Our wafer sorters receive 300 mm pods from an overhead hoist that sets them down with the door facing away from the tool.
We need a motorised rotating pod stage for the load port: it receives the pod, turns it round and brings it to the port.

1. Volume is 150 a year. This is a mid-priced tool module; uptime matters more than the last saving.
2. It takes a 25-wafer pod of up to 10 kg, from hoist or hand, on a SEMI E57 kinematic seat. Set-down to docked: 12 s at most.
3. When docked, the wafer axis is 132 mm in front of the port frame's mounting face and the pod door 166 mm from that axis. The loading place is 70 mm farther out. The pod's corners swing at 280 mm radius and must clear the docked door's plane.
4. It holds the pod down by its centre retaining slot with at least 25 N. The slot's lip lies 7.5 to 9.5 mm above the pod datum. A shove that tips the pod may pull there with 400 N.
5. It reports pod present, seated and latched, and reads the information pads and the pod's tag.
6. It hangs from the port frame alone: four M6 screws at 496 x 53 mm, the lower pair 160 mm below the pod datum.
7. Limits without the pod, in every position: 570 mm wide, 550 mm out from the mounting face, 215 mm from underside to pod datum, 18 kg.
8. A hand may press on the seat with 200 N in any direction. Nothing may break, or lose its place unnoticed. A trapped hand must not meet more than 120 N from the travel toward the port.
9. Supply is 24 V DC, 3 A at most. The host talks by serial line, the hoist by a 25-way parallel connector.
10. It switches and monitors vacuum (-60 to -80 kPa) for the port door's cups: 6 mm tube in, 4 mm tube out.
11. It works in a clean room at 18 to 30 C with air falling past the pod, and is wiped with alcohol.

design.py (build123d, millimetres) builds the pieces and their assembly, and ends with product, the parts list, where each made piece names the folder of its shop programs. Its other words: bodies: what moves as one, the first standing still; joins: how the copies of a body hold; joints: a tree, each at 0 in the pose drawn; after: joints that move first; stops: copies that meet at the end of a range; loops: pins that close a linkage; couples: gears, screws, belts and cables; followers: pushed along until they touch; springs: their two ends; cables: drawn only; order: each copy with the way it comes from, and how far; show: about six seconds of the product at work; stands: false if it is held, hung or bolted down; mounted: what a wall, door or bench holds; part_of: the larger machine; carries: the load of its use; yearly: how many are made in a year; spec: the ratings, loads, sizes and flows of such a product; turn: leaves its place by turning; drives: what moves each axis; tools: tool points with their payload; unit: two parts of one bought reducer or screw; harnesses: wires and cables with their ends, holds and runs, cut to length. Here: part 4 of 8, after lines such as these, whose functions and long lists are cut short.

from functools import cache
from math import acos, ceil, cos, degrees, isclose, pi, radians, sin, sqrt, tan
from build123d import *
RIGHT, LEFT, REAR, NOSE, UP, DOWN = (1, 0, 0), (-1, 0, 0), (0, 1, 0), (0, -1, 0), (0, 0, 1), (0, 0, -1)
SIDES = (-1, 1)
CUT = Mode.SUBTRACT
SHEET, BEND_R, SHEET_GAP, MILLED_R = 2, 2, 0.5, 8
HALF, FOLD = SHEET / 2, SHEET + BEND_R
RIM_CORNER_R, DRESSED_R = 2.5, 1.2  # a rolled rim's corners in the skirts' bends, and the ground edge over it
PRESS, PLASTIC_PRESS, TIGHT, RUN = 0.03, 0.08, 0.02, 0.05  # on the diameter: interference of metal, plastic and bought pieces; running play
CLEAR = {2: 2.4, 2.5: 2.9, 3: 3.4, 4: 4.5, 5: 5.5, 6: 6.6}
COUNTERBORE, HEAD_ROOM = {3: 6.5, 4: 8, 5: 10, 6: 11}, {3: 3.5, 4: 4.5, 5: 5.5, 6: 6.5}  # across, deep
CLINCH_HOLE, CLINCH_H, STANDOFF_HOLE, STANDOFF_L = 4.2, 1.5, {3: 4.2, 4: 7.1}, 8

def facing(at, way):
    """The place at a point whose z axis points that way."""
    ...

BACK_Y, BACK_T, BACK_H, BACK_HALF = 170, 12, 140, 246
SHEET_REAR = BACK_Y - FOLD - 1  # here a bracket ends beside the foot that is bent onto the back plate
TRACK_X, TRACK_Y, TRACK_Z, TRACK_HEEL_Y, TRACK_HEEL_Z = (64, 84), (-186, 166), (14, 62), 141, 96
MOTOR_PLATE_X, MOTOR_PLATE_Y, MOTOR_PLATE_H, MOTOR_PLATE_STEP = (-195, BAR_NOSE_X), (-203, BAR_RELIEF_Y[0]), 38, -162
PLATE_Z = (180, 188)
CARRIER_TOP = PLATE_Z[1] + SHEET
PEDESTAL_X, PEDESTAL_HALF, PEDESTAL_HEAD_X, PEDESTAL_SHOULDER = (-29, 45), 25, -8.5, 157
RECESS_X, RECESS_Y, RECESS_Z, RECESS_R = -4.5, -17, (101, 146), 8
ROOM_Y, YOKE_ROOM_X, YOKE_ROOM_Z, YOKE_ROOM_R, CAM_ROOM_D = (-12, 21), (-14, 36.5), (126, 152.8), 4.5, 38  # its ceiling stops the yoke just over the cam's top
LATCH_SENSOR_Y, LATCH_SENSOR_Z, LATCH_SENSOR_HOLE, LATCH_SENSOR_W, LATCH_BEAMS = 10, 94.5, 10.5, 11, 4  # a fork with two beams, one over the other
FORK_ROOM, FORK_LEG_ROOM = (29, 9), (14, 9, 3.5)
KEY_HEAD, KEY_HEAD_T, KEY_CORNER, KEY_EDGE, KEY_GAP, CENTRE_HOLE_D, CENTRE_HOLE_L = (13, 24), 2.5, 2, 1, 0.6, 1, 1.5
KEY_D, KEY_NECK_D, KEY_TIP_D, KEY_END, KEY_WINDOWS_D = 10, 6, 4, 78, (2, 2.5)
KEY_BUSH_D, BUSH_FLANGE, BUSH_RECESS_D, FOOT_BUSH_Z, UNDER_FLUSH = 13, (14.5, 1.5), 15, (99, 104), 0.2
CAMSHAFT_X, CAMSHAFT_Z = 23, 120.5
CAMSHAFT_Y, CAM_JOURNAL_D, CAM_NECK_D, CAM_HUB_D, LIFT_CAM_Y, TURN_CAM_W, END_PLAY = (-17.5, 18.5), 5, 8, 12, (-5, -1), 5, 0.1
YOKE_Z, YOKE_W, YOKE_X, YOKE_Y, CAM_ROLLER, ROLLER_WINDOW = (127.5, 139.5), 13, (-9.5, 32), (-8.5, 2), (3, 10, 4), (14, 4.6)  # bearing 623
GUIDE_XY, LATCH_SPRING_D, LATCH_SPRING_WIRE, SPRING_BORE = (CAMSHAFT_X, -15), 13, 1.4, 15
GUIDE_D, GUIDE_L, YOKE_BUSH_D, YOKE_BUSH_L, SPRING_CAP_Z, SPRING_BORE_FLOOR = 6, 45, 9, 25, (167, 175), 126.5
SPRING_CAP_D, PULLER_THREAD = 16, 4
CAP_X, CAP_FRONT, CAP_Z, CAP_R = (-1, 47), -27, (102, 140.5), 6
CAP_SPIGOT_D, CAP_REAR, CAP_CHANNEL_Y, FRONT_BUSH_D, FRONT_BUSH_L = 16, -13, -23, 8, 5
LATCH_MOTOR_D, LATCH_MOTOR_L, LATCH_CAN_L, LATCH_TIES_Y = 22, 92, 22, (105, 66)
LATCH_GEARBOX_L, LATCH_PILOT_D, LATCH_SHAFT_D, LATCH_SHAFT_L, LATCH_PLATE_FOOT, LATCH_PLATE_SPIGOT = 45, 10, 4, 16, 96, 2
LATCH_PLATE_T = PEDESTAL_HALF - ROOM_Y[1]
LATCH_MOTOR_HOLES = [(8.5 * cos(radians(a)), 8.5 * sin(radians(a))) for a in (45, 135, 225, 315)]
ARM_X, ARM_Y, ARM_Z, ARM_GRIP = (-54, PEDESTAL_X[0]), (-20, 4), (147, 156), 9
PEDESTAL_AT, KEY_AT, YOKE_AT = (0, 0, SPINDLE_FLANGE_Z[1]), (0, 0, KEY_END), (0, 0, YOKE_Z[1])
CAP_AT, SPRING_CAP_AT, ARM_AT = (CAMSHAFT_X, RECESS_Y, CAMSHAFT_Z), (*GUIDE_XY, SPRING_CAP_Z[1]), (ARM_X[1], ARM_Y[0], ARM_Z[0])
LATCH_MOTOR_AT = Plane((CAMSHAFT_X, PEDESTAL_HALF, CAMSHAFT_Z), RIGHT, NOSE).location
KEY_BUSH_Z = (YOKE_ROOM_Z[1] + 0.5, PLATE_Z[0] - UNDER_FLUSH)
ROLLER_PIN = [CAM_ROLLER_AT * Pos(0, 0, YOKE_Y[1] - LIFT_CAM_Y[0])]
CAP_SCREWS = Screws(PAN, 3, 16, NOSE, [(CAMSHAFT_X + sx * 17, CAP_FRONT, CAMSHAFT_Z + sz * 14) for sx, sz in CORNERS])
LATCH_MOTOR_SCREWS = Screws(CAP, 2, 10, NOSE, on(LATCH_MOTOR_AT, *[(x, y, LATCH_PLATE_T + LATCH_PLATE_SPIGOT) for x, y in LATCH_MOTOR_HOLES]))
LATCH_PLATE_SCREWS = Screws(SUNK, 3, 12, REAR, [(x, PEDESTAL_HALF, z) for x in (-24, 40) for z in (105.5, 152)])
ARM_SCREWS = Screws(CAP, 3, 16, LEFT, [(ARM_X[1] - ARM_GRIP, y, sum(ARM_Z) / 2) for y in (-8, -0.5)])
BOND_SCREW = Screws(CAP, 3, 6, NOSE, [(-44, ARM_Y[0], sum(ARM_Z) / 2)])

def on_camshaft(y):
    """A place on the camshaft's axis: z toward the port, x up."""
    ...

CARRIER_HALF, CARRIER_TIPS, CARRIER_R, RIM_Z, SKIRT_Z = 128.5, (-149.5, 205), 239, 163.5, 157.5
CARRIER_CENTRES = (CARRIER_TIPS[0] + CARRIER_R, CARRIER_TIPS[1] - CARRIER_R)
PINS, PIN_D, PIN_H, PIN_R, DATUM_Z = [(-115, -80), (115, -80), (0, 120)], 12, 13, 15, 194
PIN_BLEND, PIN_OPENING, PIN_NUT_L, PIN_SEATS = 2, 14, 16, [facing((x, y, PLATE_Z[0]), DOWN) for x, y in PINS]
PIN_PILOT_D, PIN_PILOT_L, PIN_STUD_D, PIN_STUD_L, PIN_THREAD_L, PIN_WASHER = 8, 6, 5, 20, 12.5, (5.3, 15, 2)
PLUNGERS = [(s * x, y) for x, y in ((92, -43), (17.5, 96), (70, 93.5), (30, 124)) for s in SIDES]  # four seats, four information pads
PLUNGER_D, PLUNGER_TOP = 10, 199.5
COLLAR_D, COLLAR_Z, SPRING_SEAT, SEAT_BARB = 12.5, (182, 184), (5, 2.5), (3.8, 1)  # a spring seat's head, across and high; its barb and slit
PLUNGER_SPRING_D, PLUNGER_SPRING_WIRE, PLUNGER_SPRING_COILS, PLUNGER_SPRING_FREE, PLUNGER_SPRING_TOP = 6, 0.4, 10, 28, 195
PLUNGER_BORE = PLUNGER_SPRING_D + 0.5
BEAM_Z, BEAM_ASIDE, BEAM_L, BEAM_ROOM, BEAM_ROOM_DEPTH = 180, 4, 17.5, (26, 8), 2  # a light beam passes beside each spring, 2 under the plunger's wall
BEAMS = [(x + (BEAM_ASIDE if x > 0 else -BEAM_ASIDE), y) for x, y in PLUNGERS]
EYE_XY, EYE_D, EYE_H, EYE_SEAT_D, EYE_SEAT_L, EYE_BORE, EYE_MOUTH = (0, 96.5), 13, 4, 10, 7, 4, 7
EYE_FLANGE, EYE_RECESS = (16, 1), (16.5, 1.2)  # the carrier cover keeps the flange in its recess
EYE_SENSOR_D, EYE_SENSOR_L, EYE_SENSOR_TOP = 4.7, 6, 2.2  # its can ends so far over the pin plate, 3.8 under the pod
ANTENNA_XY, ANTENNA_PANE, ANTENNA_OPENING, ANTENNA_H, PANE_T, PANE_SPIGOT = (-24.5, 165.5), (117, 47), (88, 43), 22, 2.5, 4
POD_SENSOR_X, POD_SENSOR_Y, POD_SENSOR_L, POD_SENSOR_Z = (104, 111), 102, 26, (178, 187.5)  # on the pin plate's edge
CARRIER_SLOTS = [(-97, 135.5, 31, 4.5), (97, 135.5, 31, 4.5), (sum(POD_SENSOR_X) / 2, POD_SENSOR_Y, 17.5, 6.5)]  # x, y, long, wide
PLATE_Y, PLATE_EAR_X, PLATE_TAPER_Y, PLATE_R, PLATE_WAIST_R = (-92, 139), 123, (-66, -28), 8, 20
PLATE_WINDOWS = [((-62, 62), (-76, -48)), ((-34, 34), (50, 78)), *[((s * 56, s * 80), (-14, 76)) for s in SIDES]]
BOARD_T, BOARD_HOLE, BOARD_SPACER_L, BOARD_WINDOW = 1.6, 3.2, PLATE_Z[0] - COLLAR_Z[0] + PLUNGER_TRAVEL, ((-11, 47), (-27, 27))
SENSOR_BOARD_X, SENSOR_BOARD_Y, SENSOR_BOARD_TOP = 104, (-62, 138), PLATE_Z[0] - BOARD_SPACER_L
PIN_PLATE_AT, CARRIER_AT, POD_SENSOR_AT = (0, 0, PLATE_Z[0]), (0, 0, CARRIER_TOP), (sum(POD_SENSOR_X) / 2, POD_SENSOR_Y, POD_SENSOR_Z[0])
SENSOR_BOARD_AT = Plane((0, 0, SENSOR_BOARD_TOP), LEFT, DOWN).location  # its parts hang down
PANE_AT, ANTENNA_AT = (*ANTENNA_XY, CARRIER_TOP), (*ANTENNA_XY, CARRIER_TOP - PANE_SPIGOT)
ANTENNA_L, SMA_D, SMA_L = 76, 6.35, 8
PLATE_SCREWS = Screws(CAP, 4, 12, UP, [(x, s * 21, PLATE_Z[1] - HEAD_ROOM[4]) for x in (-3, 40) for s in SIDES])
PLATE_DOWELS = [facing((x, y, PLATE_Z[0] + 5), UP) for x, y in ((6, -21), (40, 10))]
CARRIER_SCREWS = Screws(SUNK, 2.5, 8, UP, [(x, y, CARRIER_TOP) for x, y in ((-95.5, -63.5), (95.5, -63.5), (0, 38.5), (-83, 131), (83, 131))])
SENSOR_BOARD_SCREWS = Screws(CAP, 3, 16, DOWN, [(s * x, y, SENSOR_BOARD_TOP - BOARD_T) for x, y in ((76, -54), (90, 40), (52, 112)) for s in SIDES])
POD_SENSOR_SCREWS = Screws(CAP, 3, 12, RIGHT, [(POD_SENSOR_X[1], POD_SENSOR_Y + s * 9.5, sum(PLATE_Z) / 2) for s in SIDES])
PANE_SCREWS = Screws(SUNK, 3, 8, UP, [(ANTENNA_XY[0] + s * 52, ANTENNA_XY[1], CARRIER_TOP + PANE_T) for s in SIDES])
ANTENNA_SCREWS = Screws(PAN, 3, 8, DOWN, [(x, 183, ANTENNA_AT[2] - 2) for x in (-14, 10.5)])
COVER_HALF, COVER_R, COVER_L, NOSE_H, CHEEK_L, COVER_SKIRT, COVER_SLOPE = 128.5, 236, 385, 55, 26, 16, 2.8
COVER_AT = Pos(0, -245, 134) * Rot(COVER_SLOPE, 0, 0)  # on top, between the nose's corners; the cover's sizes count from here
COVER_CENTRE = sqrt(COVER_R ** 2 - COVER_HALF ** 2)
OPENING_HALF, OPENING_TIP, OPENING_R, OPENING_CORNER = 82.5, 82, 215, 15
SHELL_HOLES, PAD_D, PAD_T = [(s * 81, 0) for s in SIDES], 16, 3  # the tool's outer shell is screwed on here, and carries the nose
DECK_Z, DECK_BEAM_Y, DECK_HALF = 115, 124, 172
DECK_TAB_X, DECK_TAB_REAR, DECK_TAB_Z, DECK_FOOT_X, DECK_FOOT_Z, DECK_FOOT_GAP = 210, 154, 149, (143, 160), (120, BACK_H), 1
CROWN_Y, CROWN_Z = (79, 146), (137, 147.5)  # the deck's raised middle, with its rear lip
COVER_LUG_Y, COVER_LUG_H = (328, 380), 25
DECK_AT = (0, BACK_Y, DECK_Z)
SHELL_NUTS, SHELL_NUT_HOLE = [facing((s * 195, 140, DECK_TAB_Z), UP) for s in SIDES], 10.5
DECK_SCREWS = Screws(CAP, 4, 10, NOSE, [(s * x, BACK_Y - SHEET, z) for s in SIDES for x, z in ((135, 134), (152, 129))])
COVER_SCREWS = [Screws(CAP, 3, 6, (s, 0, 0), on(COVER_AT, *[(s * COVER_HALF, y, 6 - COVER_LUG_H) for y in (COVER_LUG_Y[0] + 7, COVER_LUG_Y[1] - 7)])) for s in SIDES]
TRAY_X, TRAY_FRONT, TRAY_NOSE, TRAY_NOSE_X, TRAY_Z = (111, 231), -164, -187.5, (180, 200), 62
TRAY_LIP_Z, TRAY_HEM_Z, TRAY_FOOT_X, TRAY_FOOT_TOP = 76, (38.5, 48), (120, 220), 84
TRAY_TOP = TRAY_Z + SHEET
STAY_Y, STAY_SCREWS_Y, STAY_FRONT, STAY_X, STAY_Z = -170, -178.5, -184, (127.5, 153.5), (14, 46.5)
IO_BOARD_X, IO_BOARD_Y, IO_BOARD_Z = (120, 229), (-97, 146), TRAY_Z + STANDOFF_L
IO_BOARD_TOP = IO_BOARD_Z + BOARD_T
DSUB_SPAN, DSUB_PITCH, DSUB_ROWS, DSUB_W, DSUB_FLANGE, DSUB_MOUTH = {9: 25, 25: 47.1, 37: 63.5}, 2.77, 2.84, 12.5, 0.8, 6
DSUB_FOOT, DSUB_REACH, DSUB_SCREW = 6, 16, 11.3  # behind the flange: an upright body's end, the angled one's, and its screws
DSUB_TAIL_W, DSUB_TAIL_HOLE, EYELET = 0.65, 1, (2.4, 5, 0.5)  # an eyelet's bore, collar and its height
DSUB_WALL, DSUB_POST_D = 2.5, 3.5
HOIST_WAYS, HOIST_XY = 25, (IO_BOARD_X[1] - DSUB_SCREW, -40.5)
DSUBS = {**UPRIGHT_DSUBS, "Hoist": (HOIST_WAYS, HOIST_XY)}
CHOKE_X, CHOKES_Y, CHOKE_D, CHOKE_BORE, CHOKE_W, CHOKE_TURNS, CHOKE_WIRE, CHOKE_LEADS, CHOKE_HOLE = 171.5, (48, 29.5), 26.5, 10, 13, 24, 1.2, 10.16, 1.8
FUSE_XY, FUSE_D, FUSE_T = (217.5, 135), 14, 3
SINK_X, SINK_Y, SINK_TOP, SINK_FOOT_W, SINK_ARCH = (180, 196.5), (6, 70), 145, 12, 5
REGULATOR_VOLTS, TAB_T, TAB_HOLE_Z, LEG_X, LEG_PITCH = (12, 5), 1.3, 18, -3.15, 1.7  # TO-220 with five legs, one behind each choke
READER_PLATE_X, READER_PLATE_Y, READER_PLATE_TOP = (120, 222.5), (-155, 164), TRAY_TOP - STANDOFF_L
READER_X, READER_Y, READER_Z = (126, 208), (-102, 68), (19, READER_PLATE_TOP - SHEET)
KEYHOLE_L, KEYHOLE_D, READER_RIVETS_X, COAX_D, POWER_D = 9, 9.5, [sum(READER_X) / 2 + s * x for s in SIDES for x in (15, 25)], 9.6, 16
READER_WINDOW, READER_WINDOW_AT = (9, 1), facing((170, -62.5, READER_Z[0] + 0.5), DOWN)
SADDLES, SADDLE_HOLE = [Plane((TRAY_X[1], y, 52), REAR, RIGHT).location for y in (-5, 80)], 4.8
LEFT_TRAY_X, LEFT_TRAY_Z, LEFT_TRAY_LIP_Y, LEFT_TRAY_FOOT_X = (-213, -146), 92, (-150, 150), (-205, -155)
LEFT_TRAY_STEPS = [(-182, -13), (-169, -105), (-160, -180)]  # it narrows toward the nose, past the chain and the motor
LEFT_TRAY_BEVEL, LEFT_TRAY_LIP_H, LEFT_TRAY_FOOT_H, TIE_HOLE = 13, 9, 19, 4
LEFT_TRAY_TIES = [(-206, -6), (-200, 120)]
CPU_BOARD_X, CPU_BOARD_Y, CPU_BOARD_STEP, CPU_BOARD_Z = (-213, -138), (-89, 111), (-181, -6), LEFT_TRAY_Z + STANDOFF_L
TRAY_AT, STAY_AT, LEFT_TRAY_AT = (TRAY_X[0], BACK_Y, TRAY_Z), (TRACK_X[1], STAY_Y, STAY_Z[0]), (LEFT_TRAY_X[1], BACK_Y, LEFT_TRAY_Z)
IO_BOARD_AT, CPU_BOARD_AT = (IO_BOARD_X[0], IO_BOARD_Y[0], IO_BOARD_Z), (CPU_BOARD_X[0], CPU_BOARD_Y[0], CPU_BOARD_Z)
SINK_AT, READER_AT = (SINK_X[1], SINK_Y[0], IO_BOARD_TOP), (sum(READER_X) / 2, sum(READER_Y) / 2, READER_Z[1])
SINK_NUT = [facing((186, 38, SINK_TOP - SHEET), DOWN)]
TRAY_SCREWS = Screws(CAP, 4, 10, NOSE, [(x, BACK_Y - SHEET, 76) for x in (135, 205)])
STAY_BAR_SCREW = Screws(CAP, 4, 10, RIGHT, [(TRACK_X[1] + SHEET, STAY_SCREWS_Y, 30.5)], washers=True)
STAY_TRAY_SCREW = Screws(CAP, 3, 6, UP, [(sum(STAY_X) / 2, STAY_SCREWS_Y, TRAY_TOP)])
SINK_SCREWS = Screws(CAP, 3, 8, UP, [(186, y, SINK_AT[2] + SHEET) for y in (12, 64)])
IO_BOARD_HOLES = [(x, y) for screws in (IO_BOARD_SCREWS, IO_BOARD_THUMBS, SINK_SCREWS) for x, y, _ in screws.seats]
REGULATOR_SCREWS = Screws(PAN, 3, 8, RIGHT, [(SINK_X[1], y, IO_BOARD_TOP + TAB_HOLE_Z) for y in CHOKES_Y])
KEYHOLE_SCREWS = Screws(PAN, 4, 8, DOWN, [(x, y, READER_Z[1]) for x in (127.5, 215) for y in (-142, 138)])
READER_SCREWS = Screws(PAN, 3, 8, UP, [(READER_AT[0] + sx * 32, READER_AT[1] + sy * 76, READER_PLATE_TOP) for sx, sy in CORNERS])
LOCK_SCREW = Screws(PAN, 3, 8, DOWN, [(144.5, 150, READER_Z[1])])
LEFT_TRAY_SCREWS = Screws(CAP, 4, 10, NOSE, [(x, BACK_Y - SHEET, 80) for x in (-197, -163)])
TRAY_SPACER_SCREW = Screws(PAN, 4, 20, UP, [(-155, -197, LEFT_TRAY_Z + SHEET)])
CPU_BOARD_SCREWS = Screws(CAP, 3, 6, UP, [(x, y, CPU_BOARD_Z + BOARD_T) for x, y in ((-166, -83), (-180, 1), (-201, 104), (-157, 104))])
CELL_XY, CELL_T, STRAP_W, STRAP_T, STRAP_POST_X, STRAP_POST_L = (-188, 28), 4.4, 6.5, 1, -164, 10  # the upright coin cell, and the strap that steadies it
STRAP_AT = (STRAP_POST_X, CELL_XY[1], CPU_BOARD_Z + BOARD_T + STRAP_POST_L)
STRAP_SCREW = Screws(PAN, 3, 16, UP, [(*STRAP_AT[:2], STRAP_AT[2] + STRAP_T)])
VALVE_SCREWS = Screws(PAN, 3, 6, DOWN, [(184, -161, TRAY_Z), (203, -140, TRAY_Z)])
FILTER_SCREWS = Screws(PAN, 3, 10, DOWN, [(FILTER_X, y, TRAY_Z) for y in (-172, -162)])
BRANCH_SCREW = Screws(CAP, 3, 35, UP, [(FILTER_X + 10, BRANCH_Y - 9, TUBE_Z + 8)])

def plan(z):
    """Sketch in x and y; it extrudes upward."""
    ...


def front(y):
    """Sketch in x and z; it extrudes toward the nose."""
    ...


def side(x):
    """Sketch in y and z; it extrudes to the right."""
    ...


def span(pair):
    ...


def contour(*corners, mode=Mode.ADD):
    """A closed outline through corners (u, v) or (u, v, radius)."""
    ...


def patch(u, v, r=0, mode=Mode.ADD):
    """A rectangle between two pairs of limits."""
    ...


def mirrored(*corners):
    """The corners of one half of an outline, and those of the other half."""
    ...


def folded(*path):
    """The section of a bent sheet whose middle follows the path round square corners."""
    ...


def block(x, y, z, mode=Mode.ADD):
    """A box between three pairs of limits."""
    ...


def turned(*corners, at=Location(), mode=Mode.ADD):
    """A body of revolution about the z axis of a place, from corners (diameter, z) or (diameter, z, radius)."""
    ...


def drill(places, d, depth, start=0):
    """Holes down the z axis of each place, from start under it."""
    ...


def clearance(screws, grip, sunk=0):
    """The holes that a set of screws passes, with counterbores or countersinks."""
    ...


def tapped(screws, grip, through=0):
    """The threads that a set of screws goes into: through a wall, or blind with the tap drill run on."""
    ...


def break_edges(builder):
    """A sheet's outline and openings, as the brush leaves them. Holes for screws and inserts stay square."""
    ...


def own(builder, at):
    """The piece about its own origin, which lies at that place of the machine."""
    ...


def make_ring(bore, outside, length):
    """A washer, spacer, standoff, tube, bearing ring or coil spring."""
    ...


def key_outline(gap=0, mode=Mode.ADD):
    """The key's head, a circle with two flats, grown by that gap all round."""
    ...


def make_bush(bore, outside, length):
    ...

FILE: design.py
def make_flanged_bush(bore, press, length):
    """It is pressed into the pedestal as far as its flange."""
    (flange, thick), seat = BUSH_FLANGE, KEY_BUSH_D + press
    with BuildPart() as p:
        turned((bore, 0), (KEY_BUSH_D - 0.4, 0), (seat, 0.6), (seat, length - thick), (flange, length - thick), (flange, length), (bore, length))
    return p.part


def make_front_bush():
    return make_bush(CAM_JOURNAL_D, FRONT_BUSH_D, FRONT_BUSH_L)


def make_key_bush():
    return make_flanged_bush(KEY_D + TIGHT, PRESS, span(KEY_BUSH_Z))  # the bore closes as it is pressed in


def make_foot_bush():
    """It runs dry, and keeps the pinion's grease off the sensor."""
    return make_flanged_bush(KEY_TIP_D + RUN, PLASTIC_PRESS, span(FOOT_BUSH_Z))


def make_yoke_bush():
    return make_bush(GUIDE_D + RUN, YOKE_BUSH_D, YOKE_BUSH_L)


def make_bearing_cap():
    """It carries the camshaft's front bush; the yoke's nose rises in its channel."""
    half = SPRING_BORE / 2 + 0.5
    with BuildPart() as p:
        with BuildSketch(front(RECESS_Y)):
            patch(CAP_X, CAP_Z, CAP_R)
        extrude(amount=RECESS_Y - CAP_FRONT)
        with BuildSketch(Plane(on_camshaft(RECESS_Y))):
            Circle((CAP_SPIGOT_D - RUN) / 2)
        extrude(amount=CAP_REAR - RECESS_Y)
        with BuildSketch(front(CAP_REAR)):
            patch((CAMSHAFT_X - half, CAMSHAFT_X + half), (SPRING_BORE_FLOOR, RECESS_Z[1]), 2.5)
        extrude(amount=CAP_REAR - CAP_CHANNEL_Y, mode=CUT)
        drill([on_camshaft(CAP_REAR)], FRONT_BUSH_D, FRONT_BUSH_L)
        clearance(CAP_SCREWS, RECESS_Y - CAP_FRONT)
    return own(p, CAP_AT)


def make_latch_motor_plate():
    """It closes the pedestal; its spigot centres the motor on the camshaft."""
    with BuildPart() as p:
        block(PEDESTAL_X, (ROOM_Y[1], PEDESTAL_HALF), (LATCH_PLATE_FOOT + 0.2, PEDESTAL_SHOULDER - 0.2))
        with BuildSketch(Plane(LATCH_MOTOR_AT)):
            Circle((CAM_ROOM_D - RUN) / 2)
        extrude(amount=LATCH_PLATE_T + LATCH_PLATE_SPIGOT)
        with BuildSketch(Plane((0, PEDESTAL_HALF, LATCH_SENSOR_Z), RIGHT, NOSE)):  # the key's sensor passes here
            SlotOverall(*FORK_ROOM)
        extrude(amount=LATCH_PLATE_T, mode=CUT)
        drill([on_camshaft(PEDESTAL_HALF)], LATCH_PILOT_D, LATCH_PLATE_T + LATCH_PLATE_SPIGOT)
        clearance(LATCH_MOTOR_SCREWS, LATCH_PLATE_T + LATCH_PLATE_SPIGOT)
        clearance(LATCH_PLATE_SCREWS, LATCH_PLATE_T)
    return own(p, LATCH_MOTOR_AT)


def make_latch_motor():
    """The planetary gearbox and the motor's flux sleeve, behind the face at z = 0."""
    d, seam, end = LATCH_MOTOR_D, -LATCH_GEARBOX_L, LATCH_CAN_L - LATCH_MOTOR_L
    with BuildPart() as p:
        turned((0, 2), (LATCH_PILOT_D, 2), (LATCH_PILOT_D, 0), (d, 0), (d, seam + 0.5), (d - 1, seam), (d, seam - 0.5), (d, end), (0, end))
        drill([Pos(0, 0, 2)], LATCH_SHAFT_D + RUN, 14)
        drill([Pos(x, y, 0) for x, y in LATCH_MOTOR_HOLES], 2, 5)
    return p.part


def make_latch_motor_can():
    """The end of the motor's can, with its brush cap and rear bearing."""
    d, end = LATCH_MOTOR_D - 1.5, -LATCH_CAN_L
    with BuildPart() as p:
        turned((0, 0), (d, 0), (d, end + 7, 1), (d - 3, end + 6), (d - 3, end + 2.5, 0.8), (7, end + 2.5), (6, end, 0.8), (0, end))
    return p.part


def make_yoke():
    """The spring presses it down the guide rod, and the cam lifts it by its roller; the key turns in its fork."""
    (x, y), (left, right), (near, far), half, slot = GUIDE_XY, YOKE_X, YOKE_Y, YOKE_W / 2, KEY_NECK_D + 0.2
    with BuildPart() as p:
        with BuildSketch(plan(YOKE_Z[0])):
            contour((left, half, 2), (left, near, 2), (x - half, near, 3.5), (x - half, y), (x + half, y), (x + half, near, 3.5), (right, LIFT_CAM_Y[0], 3.5), (right, far, 2),
                    (YOKE_W, far, 8), (2, half, 8))  # the flank clears the turning cam
            with Locations(GUIDE_XY):
                Circle(half)
                Circle(YOKE_BUSH_D / 2, mode=CUT)
            with Locations((x, sum(LIFT_CAM_Y) / 2)):
                SlotOverall(*ROLLER_WINDOW, mode=CUT)
            with Locations((0, near)):
                SlotCenterToCenter(-2 * near, slot, rotation=90, mode=CUT)
        extrude(amount=span(YOKE_Z))
        drill(ROLLER_PIN, CAM_ROLLER[0] - TIGHT, 10)
    return own(p, YOKE_AT)


def make_latch_spring():
    return make_ring(LATCH_SPRING_D - 2 * LATCH_SPRING_WIRE, LATCH_SPRING_D, SPRING_CAP_Z[1] - YOKE_Z[1])


def make_spring_cap():
    """It holds the guide rod and seats the spring. It is pressed down to the bore's shoulder, and a screw in its thread draws it out."""
    (end, seat), top, bore = SPRING_CAP_Z, PLATE_Z[0] - UNDER_FLUSH, GUIDE_D - TIGHT
    with BuildPart() as p:
        turned((bore, end), (YOKE_BUSH_D - 1, end), (YOKE_BUSH_D + 0.5, end + 1), (YOKE_BUSH_D + 0.5, seat), (SPRING_CAP_D - 0.3, seat), (SPRING_CAP_D + PRESS, seat + 0.6),
               (SPRING_CAP_D + PRESS, top), (PULLER_THREAD, top), (PULLER_THREAD, seat), (bore, seat))
    return own(p, (0, 0, seat))


def make_cable_arm():
    """The carrier's leads lie on it, clear of the cover; the earth wire ends on its front, and bare, bolted faces lead on through pedestal and pin plate to the kinematic pins."""
    with BuildPart() as p:
        block(ARM_X, ARM_Y, ARM_Z)
        chamfer(p.edges().filter_by(Axis.Y).group_by(Axis.X)[0].sort_by(Axis.Z)[0], 2.5)
        clearance(ARM_SCREWS, ARM_GRIP, span(ARM_X) - ARM_GRIP)
        tapped(BOND_SCREW, 0, 12)
    return own(p, ARM_AT)


# ================================================================ carrier
def make_pin_plate():
    thick, half = span(PLATE_Z), POD_SENSOR_X[0]
    with BuildPart() as p:
        with BuildSketch(plan(PLATE_Z[0])):
            contour(*mirrored((PLATE_EAR_X, PLATE_Y[0], PLATE_R), (PLATE_EAR_X, PLATE_TAPER_Y[0], PLATE_R), (half, PLATE_TAPER_Y[1], PLATE_WAIST_R), (half, PLATE_Y[1], PLATE_R)))
            key_outline(KEY_GAP, CUT)
            for x, y in PLATE_WINDOWS:
                patch(x, y, PLATE_R, CUT)
        extrude(amount=thick)
        drill([Pos(x, y, PLATE_Z[1]) for x, y in PINS], PIN_PILOT_D, thick)
        plungers = [facing((x, y, PLATE_Z[0]), DOWN) for x, y in PLUNGERS]
        drill(plungers, PLUNGER_D, thick)
        drill(plungers, COLLAR_D + 0.5, COLLAR_Z[1] - PLATE_Z[0])
        with BuildSketch(plan(PLATE_Z[0])):  # the light barriers reach up into these
            with Locations(*BEAMS):
                SlotOverall(*BEAM_ROOM, rotation=90)
        extrude(amount=BEAM_ROOM_DEPTH, mode=CUT)
        drill([Pos(*EYE_XY, PLATE_Z[1])], EYE_SEAT_D, thick)
        drill([Pos(*EYE_XY, PLATE_Z[1])], *EYE_RECESS)
        clearance(PLATE_SCREWS, thick, HEAD_ROOM[4])
        drill(PLATE_DOWELS, 3, thick, -3)
        tapped(CARRIER_SCREWS, SHEET, thick)
        tapped(SENSOR_BOARD_SCREWS, BOARD_T + BOARD_SPACER_L, thick)
        tapped(POD_SENSOR_SCREWS, span(POD_SENSOR_X))
    return own(p, PIN_PLATE_AT)


@cache
def make_kinematic_pin():
    """It stands on z = 0. The shoulder's centre lies on the datum, on the pin's far side; the crown's on the axis."""
    datum, r, pilot, stud = DATUM_Z - PLATE_Z[1], PIN_D / 2, PIN_PILOT_D - TIGHT, PIN_STUD_D
    with BuildPart() as p:
        with BuildSketch(Plane.XZ) as section:
            patch((0, r), (datum, datum + PIN_H + 1))
            for centre in ((-r, datum), (0, datum + PIN_H - PIN_R)):
                with Locations(centre):
                    Circle(PIN_R, mode=Mode.INTERSECT)
            fillet(section.vertices().sort_by(Axis.Y)[2:4], PIN_BLEND)
        revolve(axis=Axis.Z)
        turned((0, -PIN_STUD_L), (stud - 1, -PIN_STUD_L), (stud, 0.5 - PIN_STUD_L), (stud, -PIN_PILOT_L), (pilot - 0.8, -PIN_PILOT_L), (pilot, 0.4 - PIN_PILOT_L), (pilot, 0),
               (PIN_D, 0), (PIN_D, datum), (0, datum))
    return p.part


@cache
def make_plunger():
    """A pad on the datum presses it down by 5.5, and one 2 higher by 3.5; from 2 on it breaks a light beam of the sensor board."""
    head, bore = PLUNGER_D - 0.15, PLUNGER_BORE
    with BuildPart() as p:
        turned((0, PLUNGER_SPRING_TOP), (bore, PLUNGER_SPRING_TOP), (bore, COLLAR_Z[0]), (COLLAR_D, COLLAR_Z[0]),
               (COLLAR_D, COLLAR_Z[1]), (head, COLLAR_Z[1]), (head, PLUNGER_TOP, 2), (0, PLUNGER_TOP))
    return own(p, (0, 0, COLLAR_Z[0]))


def make_plunger_spring():
    """It lifts its plunger with 0.6 N, and with 1.3 N under a pod."""
    return make_ring(PLUNGER_SPRING_D - 2 * PLUNGER_SPRING_WIRE, PLUNGER_SPRING_D, PLUNGER_SPRING_TOP - SENSOR_BOARD_TOP)


@cache
def make_spring_seat():
    """A split rivet that snaps into the sensor board; its head stands in a plunger's spring."""
    (head, high), (barb, slit), shank, end = SPRING_SEAT, SEAT_BARB, BOARD_HOLE - 0.1, -BOARD_T - 2.5
    with BuildPart() as p:
        turned((0, end), (shank - 1, end), (barb, -BOARD_T - 0.3), (barb, -BOARD_T), (shank, -BOARD_T), (shank, 0), (head, 0), (head, high, 1), (0, high))
        block((-slit / 2, slit / 2), (-head, head), (end, high / 2), CUT)
    return p.part


def make_sensor_eye():
    """It holds the presence sensor just under its mouth."""
    seat, floor, (flange, thick), pocket = EYE_SEAT_D + PLASTIC_PRESS, -EYE_RECESS[1], EYE_FLANGE, EYE_SENSOR_D - PLASTIC_PRESS
    with BuildPart() as p:
        turned((pocket, -EYE_SEAT_L), (EYE_SEAT_D - 0.6, -EYE_SEAT_L), (seat, 1 - EYE_SEAT_L), (seat, floor), (flange, floor), (flange, floor + thick),
               (EYE_D, floor + thick), (EYE_D, EYE_H, 1), (EYE_MOUTH, EYE_H), (EYE_BORE, EYE_H - (EYE_MOUTH - EYE_BORE) / 2), (EYE_BORE, EYE_SENSOR_TOP), (pocket, EYE_SENSOR_TOP))
    return p.part


def make_eye_sensor():
    """A lamp and its receiver in one can, behind a lens."""
    lens = EYE_BORE - 0.2
    with BuildPart() as p:
        turned((0, 0), (EYE_SENSOR_D, 0), (EYE_SENSOR_D, EYE_SENSOR_L - 1), (EYE_SENSOR_D - 0.5, EYE_SENSOR_L), (lens, EYE_SENSOR_L), (lens, EYE_SENSOR_L + 1, 0.8), (0, EYE_SENSOR_L + 1))
    return p.part


def make_pod_sensor():
    """It looks up through a slot, and sees a pod that has not come down on the pins."""
    with BuildPart() as p:
        with BuildSketch(Plane(POD_SENSOR_AT)):
            RectangleRounded(span(POD_SENSOR_X), POD_SENSOR_L, 0.5)
        extrude(amount=span(POD_SENSOR_Z))
        for s in SIDES:  # lenses
            turned((0, 0), (5, 0), (5, 1.5, 1.2), (0, 1.5), at=Pos(POD_SENSOR_AT[0], POD_SENSOR_Y + s * 3.5, POD_SENSOR_Z[1]))
        clearance(POD_SENSOR_SCREWS, span(POD_SENSOR_X))
    return own(p, POD_SENSOR_AT)


def rim_end(radius, half):
    """How far a rolled rim's end lies from its centre, along y; it ends between two skirts of that half width."""
    return sqrt(radius ** 2 - (half - SHEET) ** 2)


def dressed_edge(radius, centre):
    """Rounds a top sheet's edge over its rim."""
    turned((2 * (radius - FOLD), 0), (2 * radius, 0, DRESSED_R), (2 * radius, -DRESSED_R), (2 * (radius + FOLD), -DRESSED_R), (2 * (radius + FOLD), FOLD), at=Pos(*centre), mode=CUT)


def rim_angle(radius, half):
    """The angle of a rolled rim between two skirts of that half width."""
    return 2 * degrees(acos(rim_end(radius, half) / radius))


def make_rolled_rim(radius, angle, height):
    """A strip rolled about the z axis, bulging toward -y."""
    with BuildPart() as p:
        with BuildSketch(Plane.XZ.rotated((0, 0, -90 - angle / 2))):
            patch((radius - SHEET, radius), (0, height))
        revolve(axis=Axis.Z, revolution_arc=angle)
        fillet(p.faces().sort_by(Axis.Z)[-1].edges().filter_by(GeomType.LINE), RIM_CORNER_R)
    return own(p, (0, -radius, 0))


@cache
def make_carrier_rim():
    return make_rolled_rim(CARRIER_R, rim_angle(CARRIER_R, CARRIER_HALF), PLATE_Z[1] - RIM_Z)


def make_carrier_cover(brushed=True):
    skirt = [y + s * rim_end(CARRIER_R, CARRIER_HALF) for y, s in zip(CARRIER_CENTRES, SIDES)]
    with BuildPart() as p:
        with BuildSketch(plan(PLATE_Z[1])):
            patch((FOLD - CARRIER_HALF, CARRIER_HALF - FOLD), (CARRIER_TIPS[0] - 1, CARRIER_TIPS[1] + 1))
            for y in CARRIER_CENTRES:
                with Locations((0, y)):
                    Circle(CARRIER_R, mode=Mode.INTERSECT)
        extrude(amount=SHEET)
        with BuildSketch(front(skirt[1])):
            folded(*mirrored((CARRIER_HALF - HALF, SKIRT_Z), (CARRIER_HALF - HALF, CARRIER_TOP - HALF)))
        extrude(amount=span(skirt))
        for y in CARRIER_CENTRES:
            dressed_edge(CARRIER_R, (0, y, CARRIER_TOP))
        with BuildSketch(plan(PLATE_Z[1])):
            key_outline(KEY_GAP)
            with Locations(*PINS, EYE_XY):
                Circle(PIN_OPENING / 2)
            with Locations(*PLUNGERS):
                Circle(PLUNGER_D / 2 + 1)
            for x, y, long, wide in CARRIER_SLOTS:
                with Locations((x, y)):
                    SlotOverall(long, wide, rotation=90)
            with Locations(ANTENNA_XY):
                RectangleRounded(*ANTENNA_OPENING, 4)
        extrude(amount=SHEET, mode=CUT)
        clearance(CARRIER_SCREWS, SHEET)
        drill(PANE_SCREWS.places, CLINCH_HOLE, SHEET, PANE_T)
        if brushed:
            break_edges(p)
    return own(p, CARRIER_AT)


def make_antenna_pane():
    with BuildPart() as p:
        with BuildSketch(Plane(PANE_AT)):
            RectangleRounded(*ANTENNA_PANE, 11)
        extrude(amount=PANE_T)
        with BuildSketch(Plane(PANE_AT)):
            RectangleRounded(ANTENNA_OPENING[0] - 0.6, ANTENNA_OPENING[1] - 0.6, 4)
        extrude(amount=-PANE_SPIGOT)
        clearance(PANE_SCREWS, PANE_T)
        tapped(ANTENNA_SCREWS, 2, PANE_T + PANE_SPIGOT)
    return own(p, PANE_AT)


def make_antenna():
    """A ferrite rod and its coil, potted on a flange."""
    with BuildPart() as p:
        with BuildSketch(Plane(ANTENNA_AT)):
            patch((-40, 40), (-12, 21), 3)
        extrude(amount=-2)
        with BuildSketch(Plane(ANTENNA_AT)):
            RectangleRounded(ANTENNA_L, 20, 3)
        extrude(amount=-ANTENNA_H)
        clearance(ANTENNA_SCREWS, 2)
    return own(p, ANTENNA_AT)


def make_antenna_socket():
    """An SMA jack."""
    with BuildPart() as p:
        with BuildSketch():
            RegularPolygon(4, 6, major_radius=False)
        extrude(amount=2)
        turned((0, 0), (SMA_D, 0), (SMA_D, SMA_L), (4.6, SMA_L), (4.6, SMA_L - 2), (0, SMA_L - 2))
    return p.part


def make_sensor_board():
    with BuildPart() as p:
        with BuildSketch(plan(SENSOR_BOARD_TOP - BOARD_T)):
            patch((-SENSOR_BOARD_X, SENSOR_BOARD_X), SENSOR_BOARD_Y, 4)
            patch(*BOARD_WINDOW, 2, CUT)
            with Locations(PINS[2]):
                Circle(6, mode=CUT)
            with Locations(EYE_XY):  # the presence sensor's plug passes here
                Circle(EYE_SEAT_D / 2, mode=CUT)
            with Locations(*PLUNGERS):
                Circle(BOARD_HOLE / 2, mode=CUT)
        extrude(amount=BOARD_T)
        drill(SENSOR_BOARD_SCREWS.places, BOARD_HOLE, BOARD_T)
    return own(p, SENSOR_BOARD_AT)


# ================================================================ cover and deck
def make_cover(brushed=True):
    start = COVER_CENTRE - rim_end(COVER_R, COVER_HALF)
    with BuildPart() as p:
        with BuildSketch(plan(-SHEET)):
            with Locations((0, COVER_CENTRE)):
                Circle(COVER_R)
            patch((FOLD - COVER_HALF, COVER_HALF - FOLD), (-COVER_R, CHEEK_L), mode=Mode.INTERSECT)
        extrude(amount=SHEET)
        with BuildSketch(front(COVER_L)):
            folded(*mirrored((COVER_HALF - HALF, -NOSE_H), (COVER_HALF - HALF, -HALF)))
        extrude(amount=COVER_L - start)
        dressed_edge(COVER_R, (0, COVER_CENTRE, 0))
        with BuildSketch(side(-COVER_HALF)):  # behind the cheeks only a low skirt is left
            patch((CHEEK_L, COVER_L + 10), (-NOSE_H - 10, -COVER_SKIRT), 3)
            patch(COVER_LUG_Y, (-COVER_LUG_H, 0), 3, CUT)
        extrude(amount=2 * COVER_HALF, mode=CUT)
        with BuildSketch(plan(-SHEET)) as opening:  # the pedestal runs and turns in here
            with Locations((0, OPENING_TIP + OPENING_R)):
                Circle(OPENING_R)
            patch((-OPENING_HALF, OPENING_HALF), (0, COVER_L + 10), mode=Mode.INTERSECT)
            fillet(opening.vertices().group_by(Axis.Y)[0], OPENING_CORNER)
        extrude(amount=SHEET, mode=CUT)
        with Locations(*SHELL_HOLES):
            CounterSinkHole(CLEAR[4] / 2, 3.6, SHEET, 90)
        for screws in COVER_SCREWS:
            drill([COVER_AT.inverse() * place for place in screws.places], CLEAR[3], SHEET)
        if brushed:
            break_edges(p)
    return p.part


def make_cover_nose():
    return make_rolled_rim(COVER_R, rim_angle(COVER_R, COVER_HALF), NOSE_H - SHEET)


@cache
def make_cover_pad():
    with BuildPart() as p:
        with BuildSketch():
            Circle(PAD_D / 2)
            Circle(CLEAR[4] / 2, mode=CUT)
        extrude(amount=PAD_T)
    return p.part

def make_rear_deck(brushed=True):
    """Its four upright webs run back to the plate and end in feet; standing on edge, they carry the cover."""
    floor, crown, ear, web, rear = DECK_Z + HALF, CROWN_Z[1] - HALF, COVER_HALF - SHEET - HALF, DECK_HALF + HALF, SHEET_REAR
    inner, crown_rear = ear - HALF + FOLD + 1, CROWN_Y[1] - FOLD - 1
    with BuildPart() as p:
        with BuildSketch(front(crown_rear)):  # the latch motor swings under it; the cover is screwed to its sides
            folded(*mirrored((inner + SHEET, floor), (ear, floor), (ear, crown)))
        extrude(amount=crown_rear - CROWN_Y[0])
        with BuildSketch(side(FOLD - ear)):
            folded((crown_rear - 5, crown), (CROWN_Y[1] - HALF, crown), (CROWN_Y[1] - HALF, CROWN_Z[0]))
        extrude(amount=2 * (ear - FOLD))
        with BuildSketch(plan(DECK_Z)):
            for s in SIDES:
                contour((s * inner, CROWN_Y[0]), (s * (inner + 5), CROWN_Y[0]), (s * (inner + 18), DECK_BEAM_Y), (s * (web - FOLD), DECK_BEAM_Y), (s * (web - FOLD), rear), (s * inner, rear))
        extrude(amount=SHEET)
        for s in SIDES:
            with BuildSketch(front(DECK_TAB_REAR)):  # tabs for the tool's outer shell
                folded((s * (web - 10), floor), (s * web, floor), (s * web, DECK_TAB_Z - HALF), (s * DECK_TAB_X, DECK_TAB_Z - HALF))
            extrude(amount=DECK_TAB_REAR - DECK_BEAM_Y)
            with BuildSketch(front(rear)):
                folded((s * (inner + SHEET), floor), (s * ear, floor), (s * ear, DECK_FOOT_Z[1]))
            extrude(amount=rear - crown_rear)
            with BuildSketch(plan(DECK_FOOT_Z[0])):
                folded((s * web, DECK_BEAM_Y), (s * web, BACK_Y - HALF), (s * (DECK_FOOT_X[1] + DECK_FOOT_GAP), BACK_Y - HALF))
                folded((s * ear, DECK_BEAM_Y), (s * ear, BACK_Y - HALF), (s * (DECK_FOOT_X[0] - DECK_FOOT_GAP), BACK_Y - HALF))
            extrude(amount=span(DECK_FOOT_Z))
            with BuildSketch(side(s * DECK_FOOT_X[0])):
                folded((rear - 5, floor), (BACK_Y - HALF, floor), (BACK_Y - HALF, DECK_FOOT_Z[1]))
            extrude(amount=s * span(DECK_FOOT_X))
        ends = p.edges().filter_by(Axis.Z).group_by(Axis.X)
        chamfer(ends[0] + ends[-1], 3)
        clearance(DECK_SCREWS, SHEET)
        drill(SHELL_NUTS, SHELL_NUT_HOLE, SHEET)
        for screws in COVER_SCREWS:
            drill(screws.places, CLINCH_HOLE, SHEET, SHEET)
        if brushed:
            break_edges(p)
    return own(p, DECK_AT)


# ================================================================ trays, boards, reader
def make_right_tray(brushed=True):
    floor, inner, outer, rear = TRAY_Z + HALF, TRAY_X[0] + HALF, TRAY_X[1] - HALF, SHEET_REAR
    hem = outer - SHEET - 2 * BEND_R
    with BuildPart() as p:
        with BuildSketch(front(rear)):
            folded((inner, TRAY_LIP_Z), (inner, floor), (outer, floor), (outer, TRAY_HEM_Z[0] + HALF), (hem, TRAY_HEM_Z[0] + HALF), (hem, TRAY_HEM_Z[1]))
        extrude(amount=rear - TRAY_FRONT)
        with BuildSketch(plan(TRAY_Z)):
            contour((TRAY_X[0] + FOLD, TRAY_FRONT), (TRAY_X[0] + FOLD, TRAY_NOSE, 2), (TRAY_NOSE_X[0], TRAY_NOSE, 4), (TRAY_NOSE_X[1], TRAY_FRONT))
        extrude(amount=SHEET)
        with BuildSketch(side(TRAY_FOOT_X[0])):
            folded((rear - 5, floor), (BACK_Y - HALF, floor), (BACK_Y - HALF, TRAY_FOOT_TOP))
        extrude(amount=span(TRAY_FOOT_X))
        for screws in (TRAY_SCREWS, STAY_TRAY_SCREW, VALVE_SCREWS, FILTER_SCREWS):
            clearance(screws, SHEET)
        drill([Pos(x, y, TRAY_TOP) for x, y in IO_BOARD_HOLES], STANDOFF_HOLE[3], SHEET)
        for screws, d in ((LOCK_SCREW, STANDOFF_HOLE[3]), (KEYHOLE_SCREWS, STANDOFF_HOLE[4]), (BRANCH_SCREW, CLINCH_HOLE)):
            drill([Pos(x, y, TRAY_TOP) for x, y, _ in screws.seats], d, SHEET)
        drill(SADDLES, SADDLE_HOLE, SHEET)
        if brushed:
            break_edges(p)
    return own(p, TRAY_AT)


def make_tray_stay():
    face = STAY_Y + HALF
    with BuildPart() as p:
        with BuildSketch(plan(STAY_Z[0])):
            folded((TRACK_X[1] + HALF, STAY_FRONT), (TRACK_X[1] + HALF, face), (STAY_X[1], face))
        extrude(amount=span(STAY_Z))
        chamfer(p.edges().filter_by(Axis.Y).group_by(Axis.X)[-1].sort_by(Axis.Z)[0], 3)
        with BuildSketch(side(STAY_X[0])):
            folded((face, STAY_Z[1]), (face, TRAY_Z - HALF), (STAY_FRONT, TRAY_Z - HALF))
        extrude(amount=span(STAY_X))
        clearance(STAY_BAR_SCREW, SHEET)
        drill(STAY_TRAY_SCREW.places, CLINCH_HOLE, SHEET, SHEET)
    return own(p, STAY_AT)


def make_left_tray(brushed=True):
    (left, right), floor, rear = LEFT_TRAY_X, LEFT_TRAY_Z + HALF, SHEET_REAR
    edge, ((x1, y1), (x2, y2), (x3, y3)) = right - FOLD, LEFT_TRAY_STEPS
    with BuildPart() as p:
        with BuildSketch(plan(LEFT_TRAY_Z)):
            contour((edge, MOTOR_PLATE_Y[0], 4), (edge, rear), (left, rear, 2), (left, y1, 3), (x1, y1, 2), (x1, y2 + LEFT_TRAY_BEVEL, 3), (x2, y2, 3),
                    (x2, y3, 2), (x3, y3, 2), (x3, MOTOR_PLATE_Y[0], 4))
            with Locations(*LEFT_TRAY_TIES):
                Circle(TIE_HOLE / 2, mode=CUT)
        extrude(amount=SHEET)
        with BuildSketch(front(LEFT_TRAY_LIP_Y[1])):
            folded((edge - 5, floor), (right - HALF, floor), (right - HALF, LEFT_TRAY_Z - LEFT_TRAY_LIP_H))
        extrude(amount=span(LEFT_TRAY_LIP_Y))
        with BuildSketch(side(LEFT_TRAY_FOOT_X[0])):
            folded((rear - 5, floor), (BACK_Y - HALF, floor), (BACK_Y - HALF, LEFT_TRAY_Z - LEFT_TRAY_FOOT_H))
        extrude(amount=span(LEFT_TRAY_FOOT_X))
        clearance(LEFT_TRAY_SCREWS, SHEET)
        clearance(TRAY_SPACER_SCREW, SHEET)
        drill([Pos(x, y, LEFT_TRAY_Z + SHEET) for x, y, _ in CPU_BOARD_SCREWS.seats], STANDOFF_HOLE[3], SHEET)
        if brushed:
            break_edges(p)
    return own(p, LEFT_TRAY_AT)


def make_interface_board():
    with BuildPart() as p:
        block(IO_BOARD_X, IO_BOARD_Y, (IO_BOARD_Z, IO_BOARD_TOP))
        drill([Pos(x, y, IO_BOARD_TOP) for x, y in IO_BOARD_HOLES], BOARD_HOLE, BOARD_T)
        drill([Pos(x, y + s * DSUB_SPAN[ways] / 2, IO_BOARD_TOP) for ways, (x, y) in DSUBS.values() for s in SIDES], BOARD_HOLE, BOARD_T)
        drill([Pos(CHOKE_X, y + s * CHOKE_LEADS / 2, IO_BOARD_TOP) for y in CHOKES_Y for s in SIDES], CHOKE_HOLE, BOARD_T)
        drill([Pos(HOIST_XY[0] - v, HOIST_XY[1] + u, IO_BOARD_TOP) for u, v in dsub_contacts(HOIST_WAYS)], DSUB_TAIL_HOLE, BOARD_T)
    return own(p, IO_BOARD_AT)


def d_outline(ways, more, mode=Mode.ADD):
    """The D of a socket's insert, grown by that much all round."""
    long, wide = DSUB_SPAN[ways] / 2 - 4.9 + more, 3.5 + more
    taper = wide * tan(radians(10))
    contour(*mirrored((long - taper, -wide, 2 + more), (long + taper, wide, 2 + more)), mode=mode)


def dsub_contacts(ways):
    return [((k - (ways - 1) / 2) * DSUB_PITCH / 2, (-1) ** k * DSUB_ROWS / 2) for k in range(ways)]


def dsub_posts(ways):
    return [Pos(s * DSUB_SPAN[ways] / 2, 0) for s in SIDES]


def make_dsub_shell(ways, male=False):
    """Flange, mouth, and the screw posts whose shanks are pressed into the body; the mating plug comes along z."""
    more = 0.5 * male
    with BuildPart() as p:
        with BuildSketch():
            RectangleRounded(DSUB_SPAN[ways] + 6, DSUB_W, 1)
        extrude(amount=DSUB_FLANGE)
        with BuildSketch():
            d_outline(ways, more + 0.45)
        extrude(amount=DSUB_FLANGE + DSUB_MOUTH)
        with BuildSketch():
            with GridLocations(DSUB_SPAN[ways], 0, 2, 1):
                RegularPolygon(2.4, 6, major_radius=False, rotation=30)
        extrude(amount=DSUB_MOUTH)
        for place in dsub_posts(ways):
            turned((0, 0), (DSUB_POST_D + 0.06, 0), (DSUB_POST_D + 0.06, -DSUB_WALL), (0, -DSUB_WALL), at=place)
        drill(dsub_posts(ways), 2.8, DSUB_MOUTH, -DSUB_MOUTH)  # 4-40 UNC
        with BuildSketch():
            d_outline(ways, more)
        extrude(amount=DSUB_FLANGE + DSUB_MOUTH, mode=CUT)
    return p.part


def make_dsub_body(ways, male=False, angled=False):
    half, depth = DSUB_SPAN[ways] / 2, DSUB_REACH if angled else DSUB_FOOT
    with BuildPart() as p:
        block((-half - 3, half + 3), (-DSUB_W / 2, DSUB_W / 2), (-depth, 0))
        with BuildSketch():
            if not male:
                d_outline(ways, 0)
            with Locations(*dsub_contacts(ways)):
                Circle(0.5 if male else 0.7, mode=Mode.ADD if male else CUT)
        extrude(amount=DSUB_MOUTH if male else DSUB_FLANGE + DSUB_MOUTH)
        drill(dsub_posts(ways), DSUB_POST_D, DSUB_WALL)
        for s in SIDES if angled else ():
            block((0, s * half), (DSUB_WALL - DSUB_W / 2, DSUB_W / 2), (-depth, -DSUB_FOOT), CUT)
            block(sorted((s * (half - 4), s * (half + 3))), (DSUB_WALL - DSUB_W / 2, DSUB_W / 2), (-depth, -DSUB_WALL), CUT)
            drill([facing((s * half, 0, -DSUB_SCREW), REAR)], BOARD_HOLE, DSUB_W)
        if angled:
            add([Pos(x, 0) * make_dsub_tail(y > 0) for x, y in dsub_contacts(ways)], mode=CUT)
    return p.part


@cache
def make_dsub_tail(row):
    """The bent tail of an angled socket's contact, from the insert down through the board: row 0 is the lower, 1 the upper."""
    tip, half, y = -DSUB_W / 2 - BOARD_T - 1, DSUB_TAIL_W / 2, (row - 0.5) * DSUB_ROWS
    z = -DSUB_SCREW - y
    with BuildPart() as p:
        with BuildSketch(side(-half)):
            contour((y + half, 0), (y + half, z - half, 1 + DSUB_TAIL_W), (tip, z - half), (tip, z + half), (y - half, z + half, 1), (y - half, 0))
        extrude(amount=DSUB_TAIL_W)
    return p.part


@cache
def make_dsub_eyelet():
    (bore, collar, high), tip = EYELET, -DSUB_WALL - BOARD_T
    with BuildPart() as p:
        turned((bore, tip), (BOARD_HOLE, tip), (BOARD_HOLE, 0), (collar, 0), (collar, high, 0.4), (bore, high, 0.4))
    return p.part


@cache
def make_choke():
    """A wound ring core; it stands on one of its turns."""
    with BuildPart() as p:
        turned(*[(d, s * (CHOKE_W / 2 - 0.7), 2) for d, s in ((CHOKE_BORE + 1.4, -1), (CHOKE_D - 1.4, -1), (CHOKE_D - 1.4, 1), (CHOKE_BORE + 1.4, 1))])
        with BuildSketch(*[Plane.XZ.rotated((0, 0, 360 * k / CHOKE_TURNS)) for k in range(CHOKE_TURNS)]):
            patch((CHOKE_BORE / 2, CHOKE_D / 2), (-CHOKE_W / 2, CHOKE_W / 2), 2.7)
        extrude(amount=CHOKE_WIRE / 2, both=True)
    return p.part


def make_fuse():
    """A dipped disc on two leads."""
    with BuildPart() as p:
        turned((0, -FUSE_T / 2), (FUSE_D, -FUSE_T / 2, 1), (FUSE_D, FUSE_T / 2, 1), (0, FUSE_T / 2), at=facing((0, 0, FUSE_D / 2 + 3), RIGHT))
        with BuildSketch():
            with Locations(*[(s * 0.6, s * 2.55) for s in SIDES]):
                Circle(0.7)
        extrude(amount=FUSE_D / 2)
    return p.part


def make_controller_board():
    (left, right), (near, far), (step_x, step_y) = CPU_BOARD_X, CPU_BOARD_Y, CPU_BOARD_STEP
    with BuildPart() as p:
        with BuildSketch(plan(CPU_BOARD_Z)):
            contour((step_x, near), (right, near), (right, far), (left, far), (left, step_y), (step_x, step_y, 1))
        extrude(amount=BOARD_T)
        drill(CPU_BOARD_SCREWS.places, BOARD_HOLE, BOARD_T)
        drill(STRAP_SCREW.places, BOARD_HOLE, BOARD_T, STRAP_T + STRAP_POST_L)
    return own(p, CPU_BOARD_AT)


def make_cell_strap():
    with BuildPart() as p:
        with BuildSketch(Plane(STRAP_AT)):
            patch((CELL_XY[0] + CELL_T / 2 - STRAP_POST_X, 0), (-STRAP_W / 2, STRAP_W / 2))
            Circle(STRAP_W / 2)
        extrude(amount=STRAP_T)
        clearance(STRAP_SCREW, STRAP_T)
    return own(p, STRAP_AT)


@cache
def make_regulator():
    """The back of its tab lies at x = 0."""
    with BuildPart() as p:
        block((-TAB_T, 0), (-5, 5), (TAB_HOLE_Z - 12.5, TAB_HOLE_Z + 2.8))
        block((-4.4, 0), (-5, 5), (TAB_HOLE_Z - 12.5, TAB_HOLE_Z - 3.5))
        with BuildSketch():
            with Locations((LEG_X, 0)), GridLocations(0, LEG_PITCH, 1, 5):
                Rectangle(0.5, 1.2)
        extrude(amount=TAB_HOLE_Z - 12.5)
        drill([facing((0, 0, TAB_HOLE_Z), RIGHT)], 3.6, TAB_T)
    return p.part


def make_heat_sink():
    web, foot = SINK_X[1] - HALF, SINK_AT[2]
    with BuildPart() as p:
        with BuildSketch(front(SINK_Y[1])):
            folded((SINK_X[0], foot + HALF), (web, foot + HALF), (web, SINK_TOP - HALF), (SINK_X[0], SINK_TOP - HALF))
        extrude(amount=span(SINK_Y))
        block(SINK_X, (SINK_Y[0] + SINK_FOOT_W, SINK_Y[1] - SINK_FOOT_W), (foot, foot + SINK_ARCH), CUT)
        chamfer(p.edges().filter_by(Axis.Z).group_by(Axis.X)[0], 2.5)
        clearance(SINK_SCREWS, SHEET)
        clearance(REGULATOR_SCREWS, SHEET)
        drill(SINK_NUT, CLINCH_HOLE, SHEET)
    return own(p, SINK_AT)


def make_reader_plate():
    with BuildPart() as p:
        with BuildSketch(plan(READER_Z[1])):
            patch(READER_PLATE_X, READER_PLATE_Y, 1.5)
            for x, y, _ in KEYHOLE_SCREWS.seats:
                with Locations((x, y + KEYHOLE_L / 2)):
                    SlotCenterToCenter(KEYHOLE_L, CLEAR[4], rotation=90, mode=CUT)
                with Locations((x, y + KEYHOLE_L)):
                    Circle(KEYHOLE_D / 2, mode=CUT)
        extrude(amount=SHEET)
        clearance(READER_SCREWS, SHEET)
        clearance(LOCK_SCREW, SHEET)
    return own(p, READER_AT)


def make_tag_reader():
    with BuildPart() as p:
        block(READER_X, READER_Y, READER_Z)
        fillet(p.edges().filter_by(Axis.Z), 5)
        fillet(p.edges().group_by(Axis.Z)[0], 2)
        block((READER_X[0] + 6, READER_X[1] - 6), (READER_Y[0] + 5, READER_Y[1] - 5), (READER_Z[0], READER_Z[0] + 0.5), CUT)
        with BuildSketch(plan(READER_Z[0] + 0.5)):  # the cap over the address switches
            patch((146, 158), (-11, 15), 3)
        extrude(amount=-2)
        drill([facing((x, READER_Y[0] + 7, READER_Z[0]), DOWN) for x in (144.5, 184, 193)], 3, 1.5)  # lamps
        drill([READER_WINDOW_AT], *READER_WINDOW)
        for x in (173, 191):  # spare RJ45 jacks
            block((x - 6, x + 6), (READER_Y[1] - 14, READER_Y[1]), (35, 43), CUT)
            block((x - 3, x + 3), (READER_Y[1] - 14, READER_Y[1]), (32, 35), CUT)
        drill(READER_SCREWS.places, 3, 8, SHEET)
    return own(p, READER_AT)
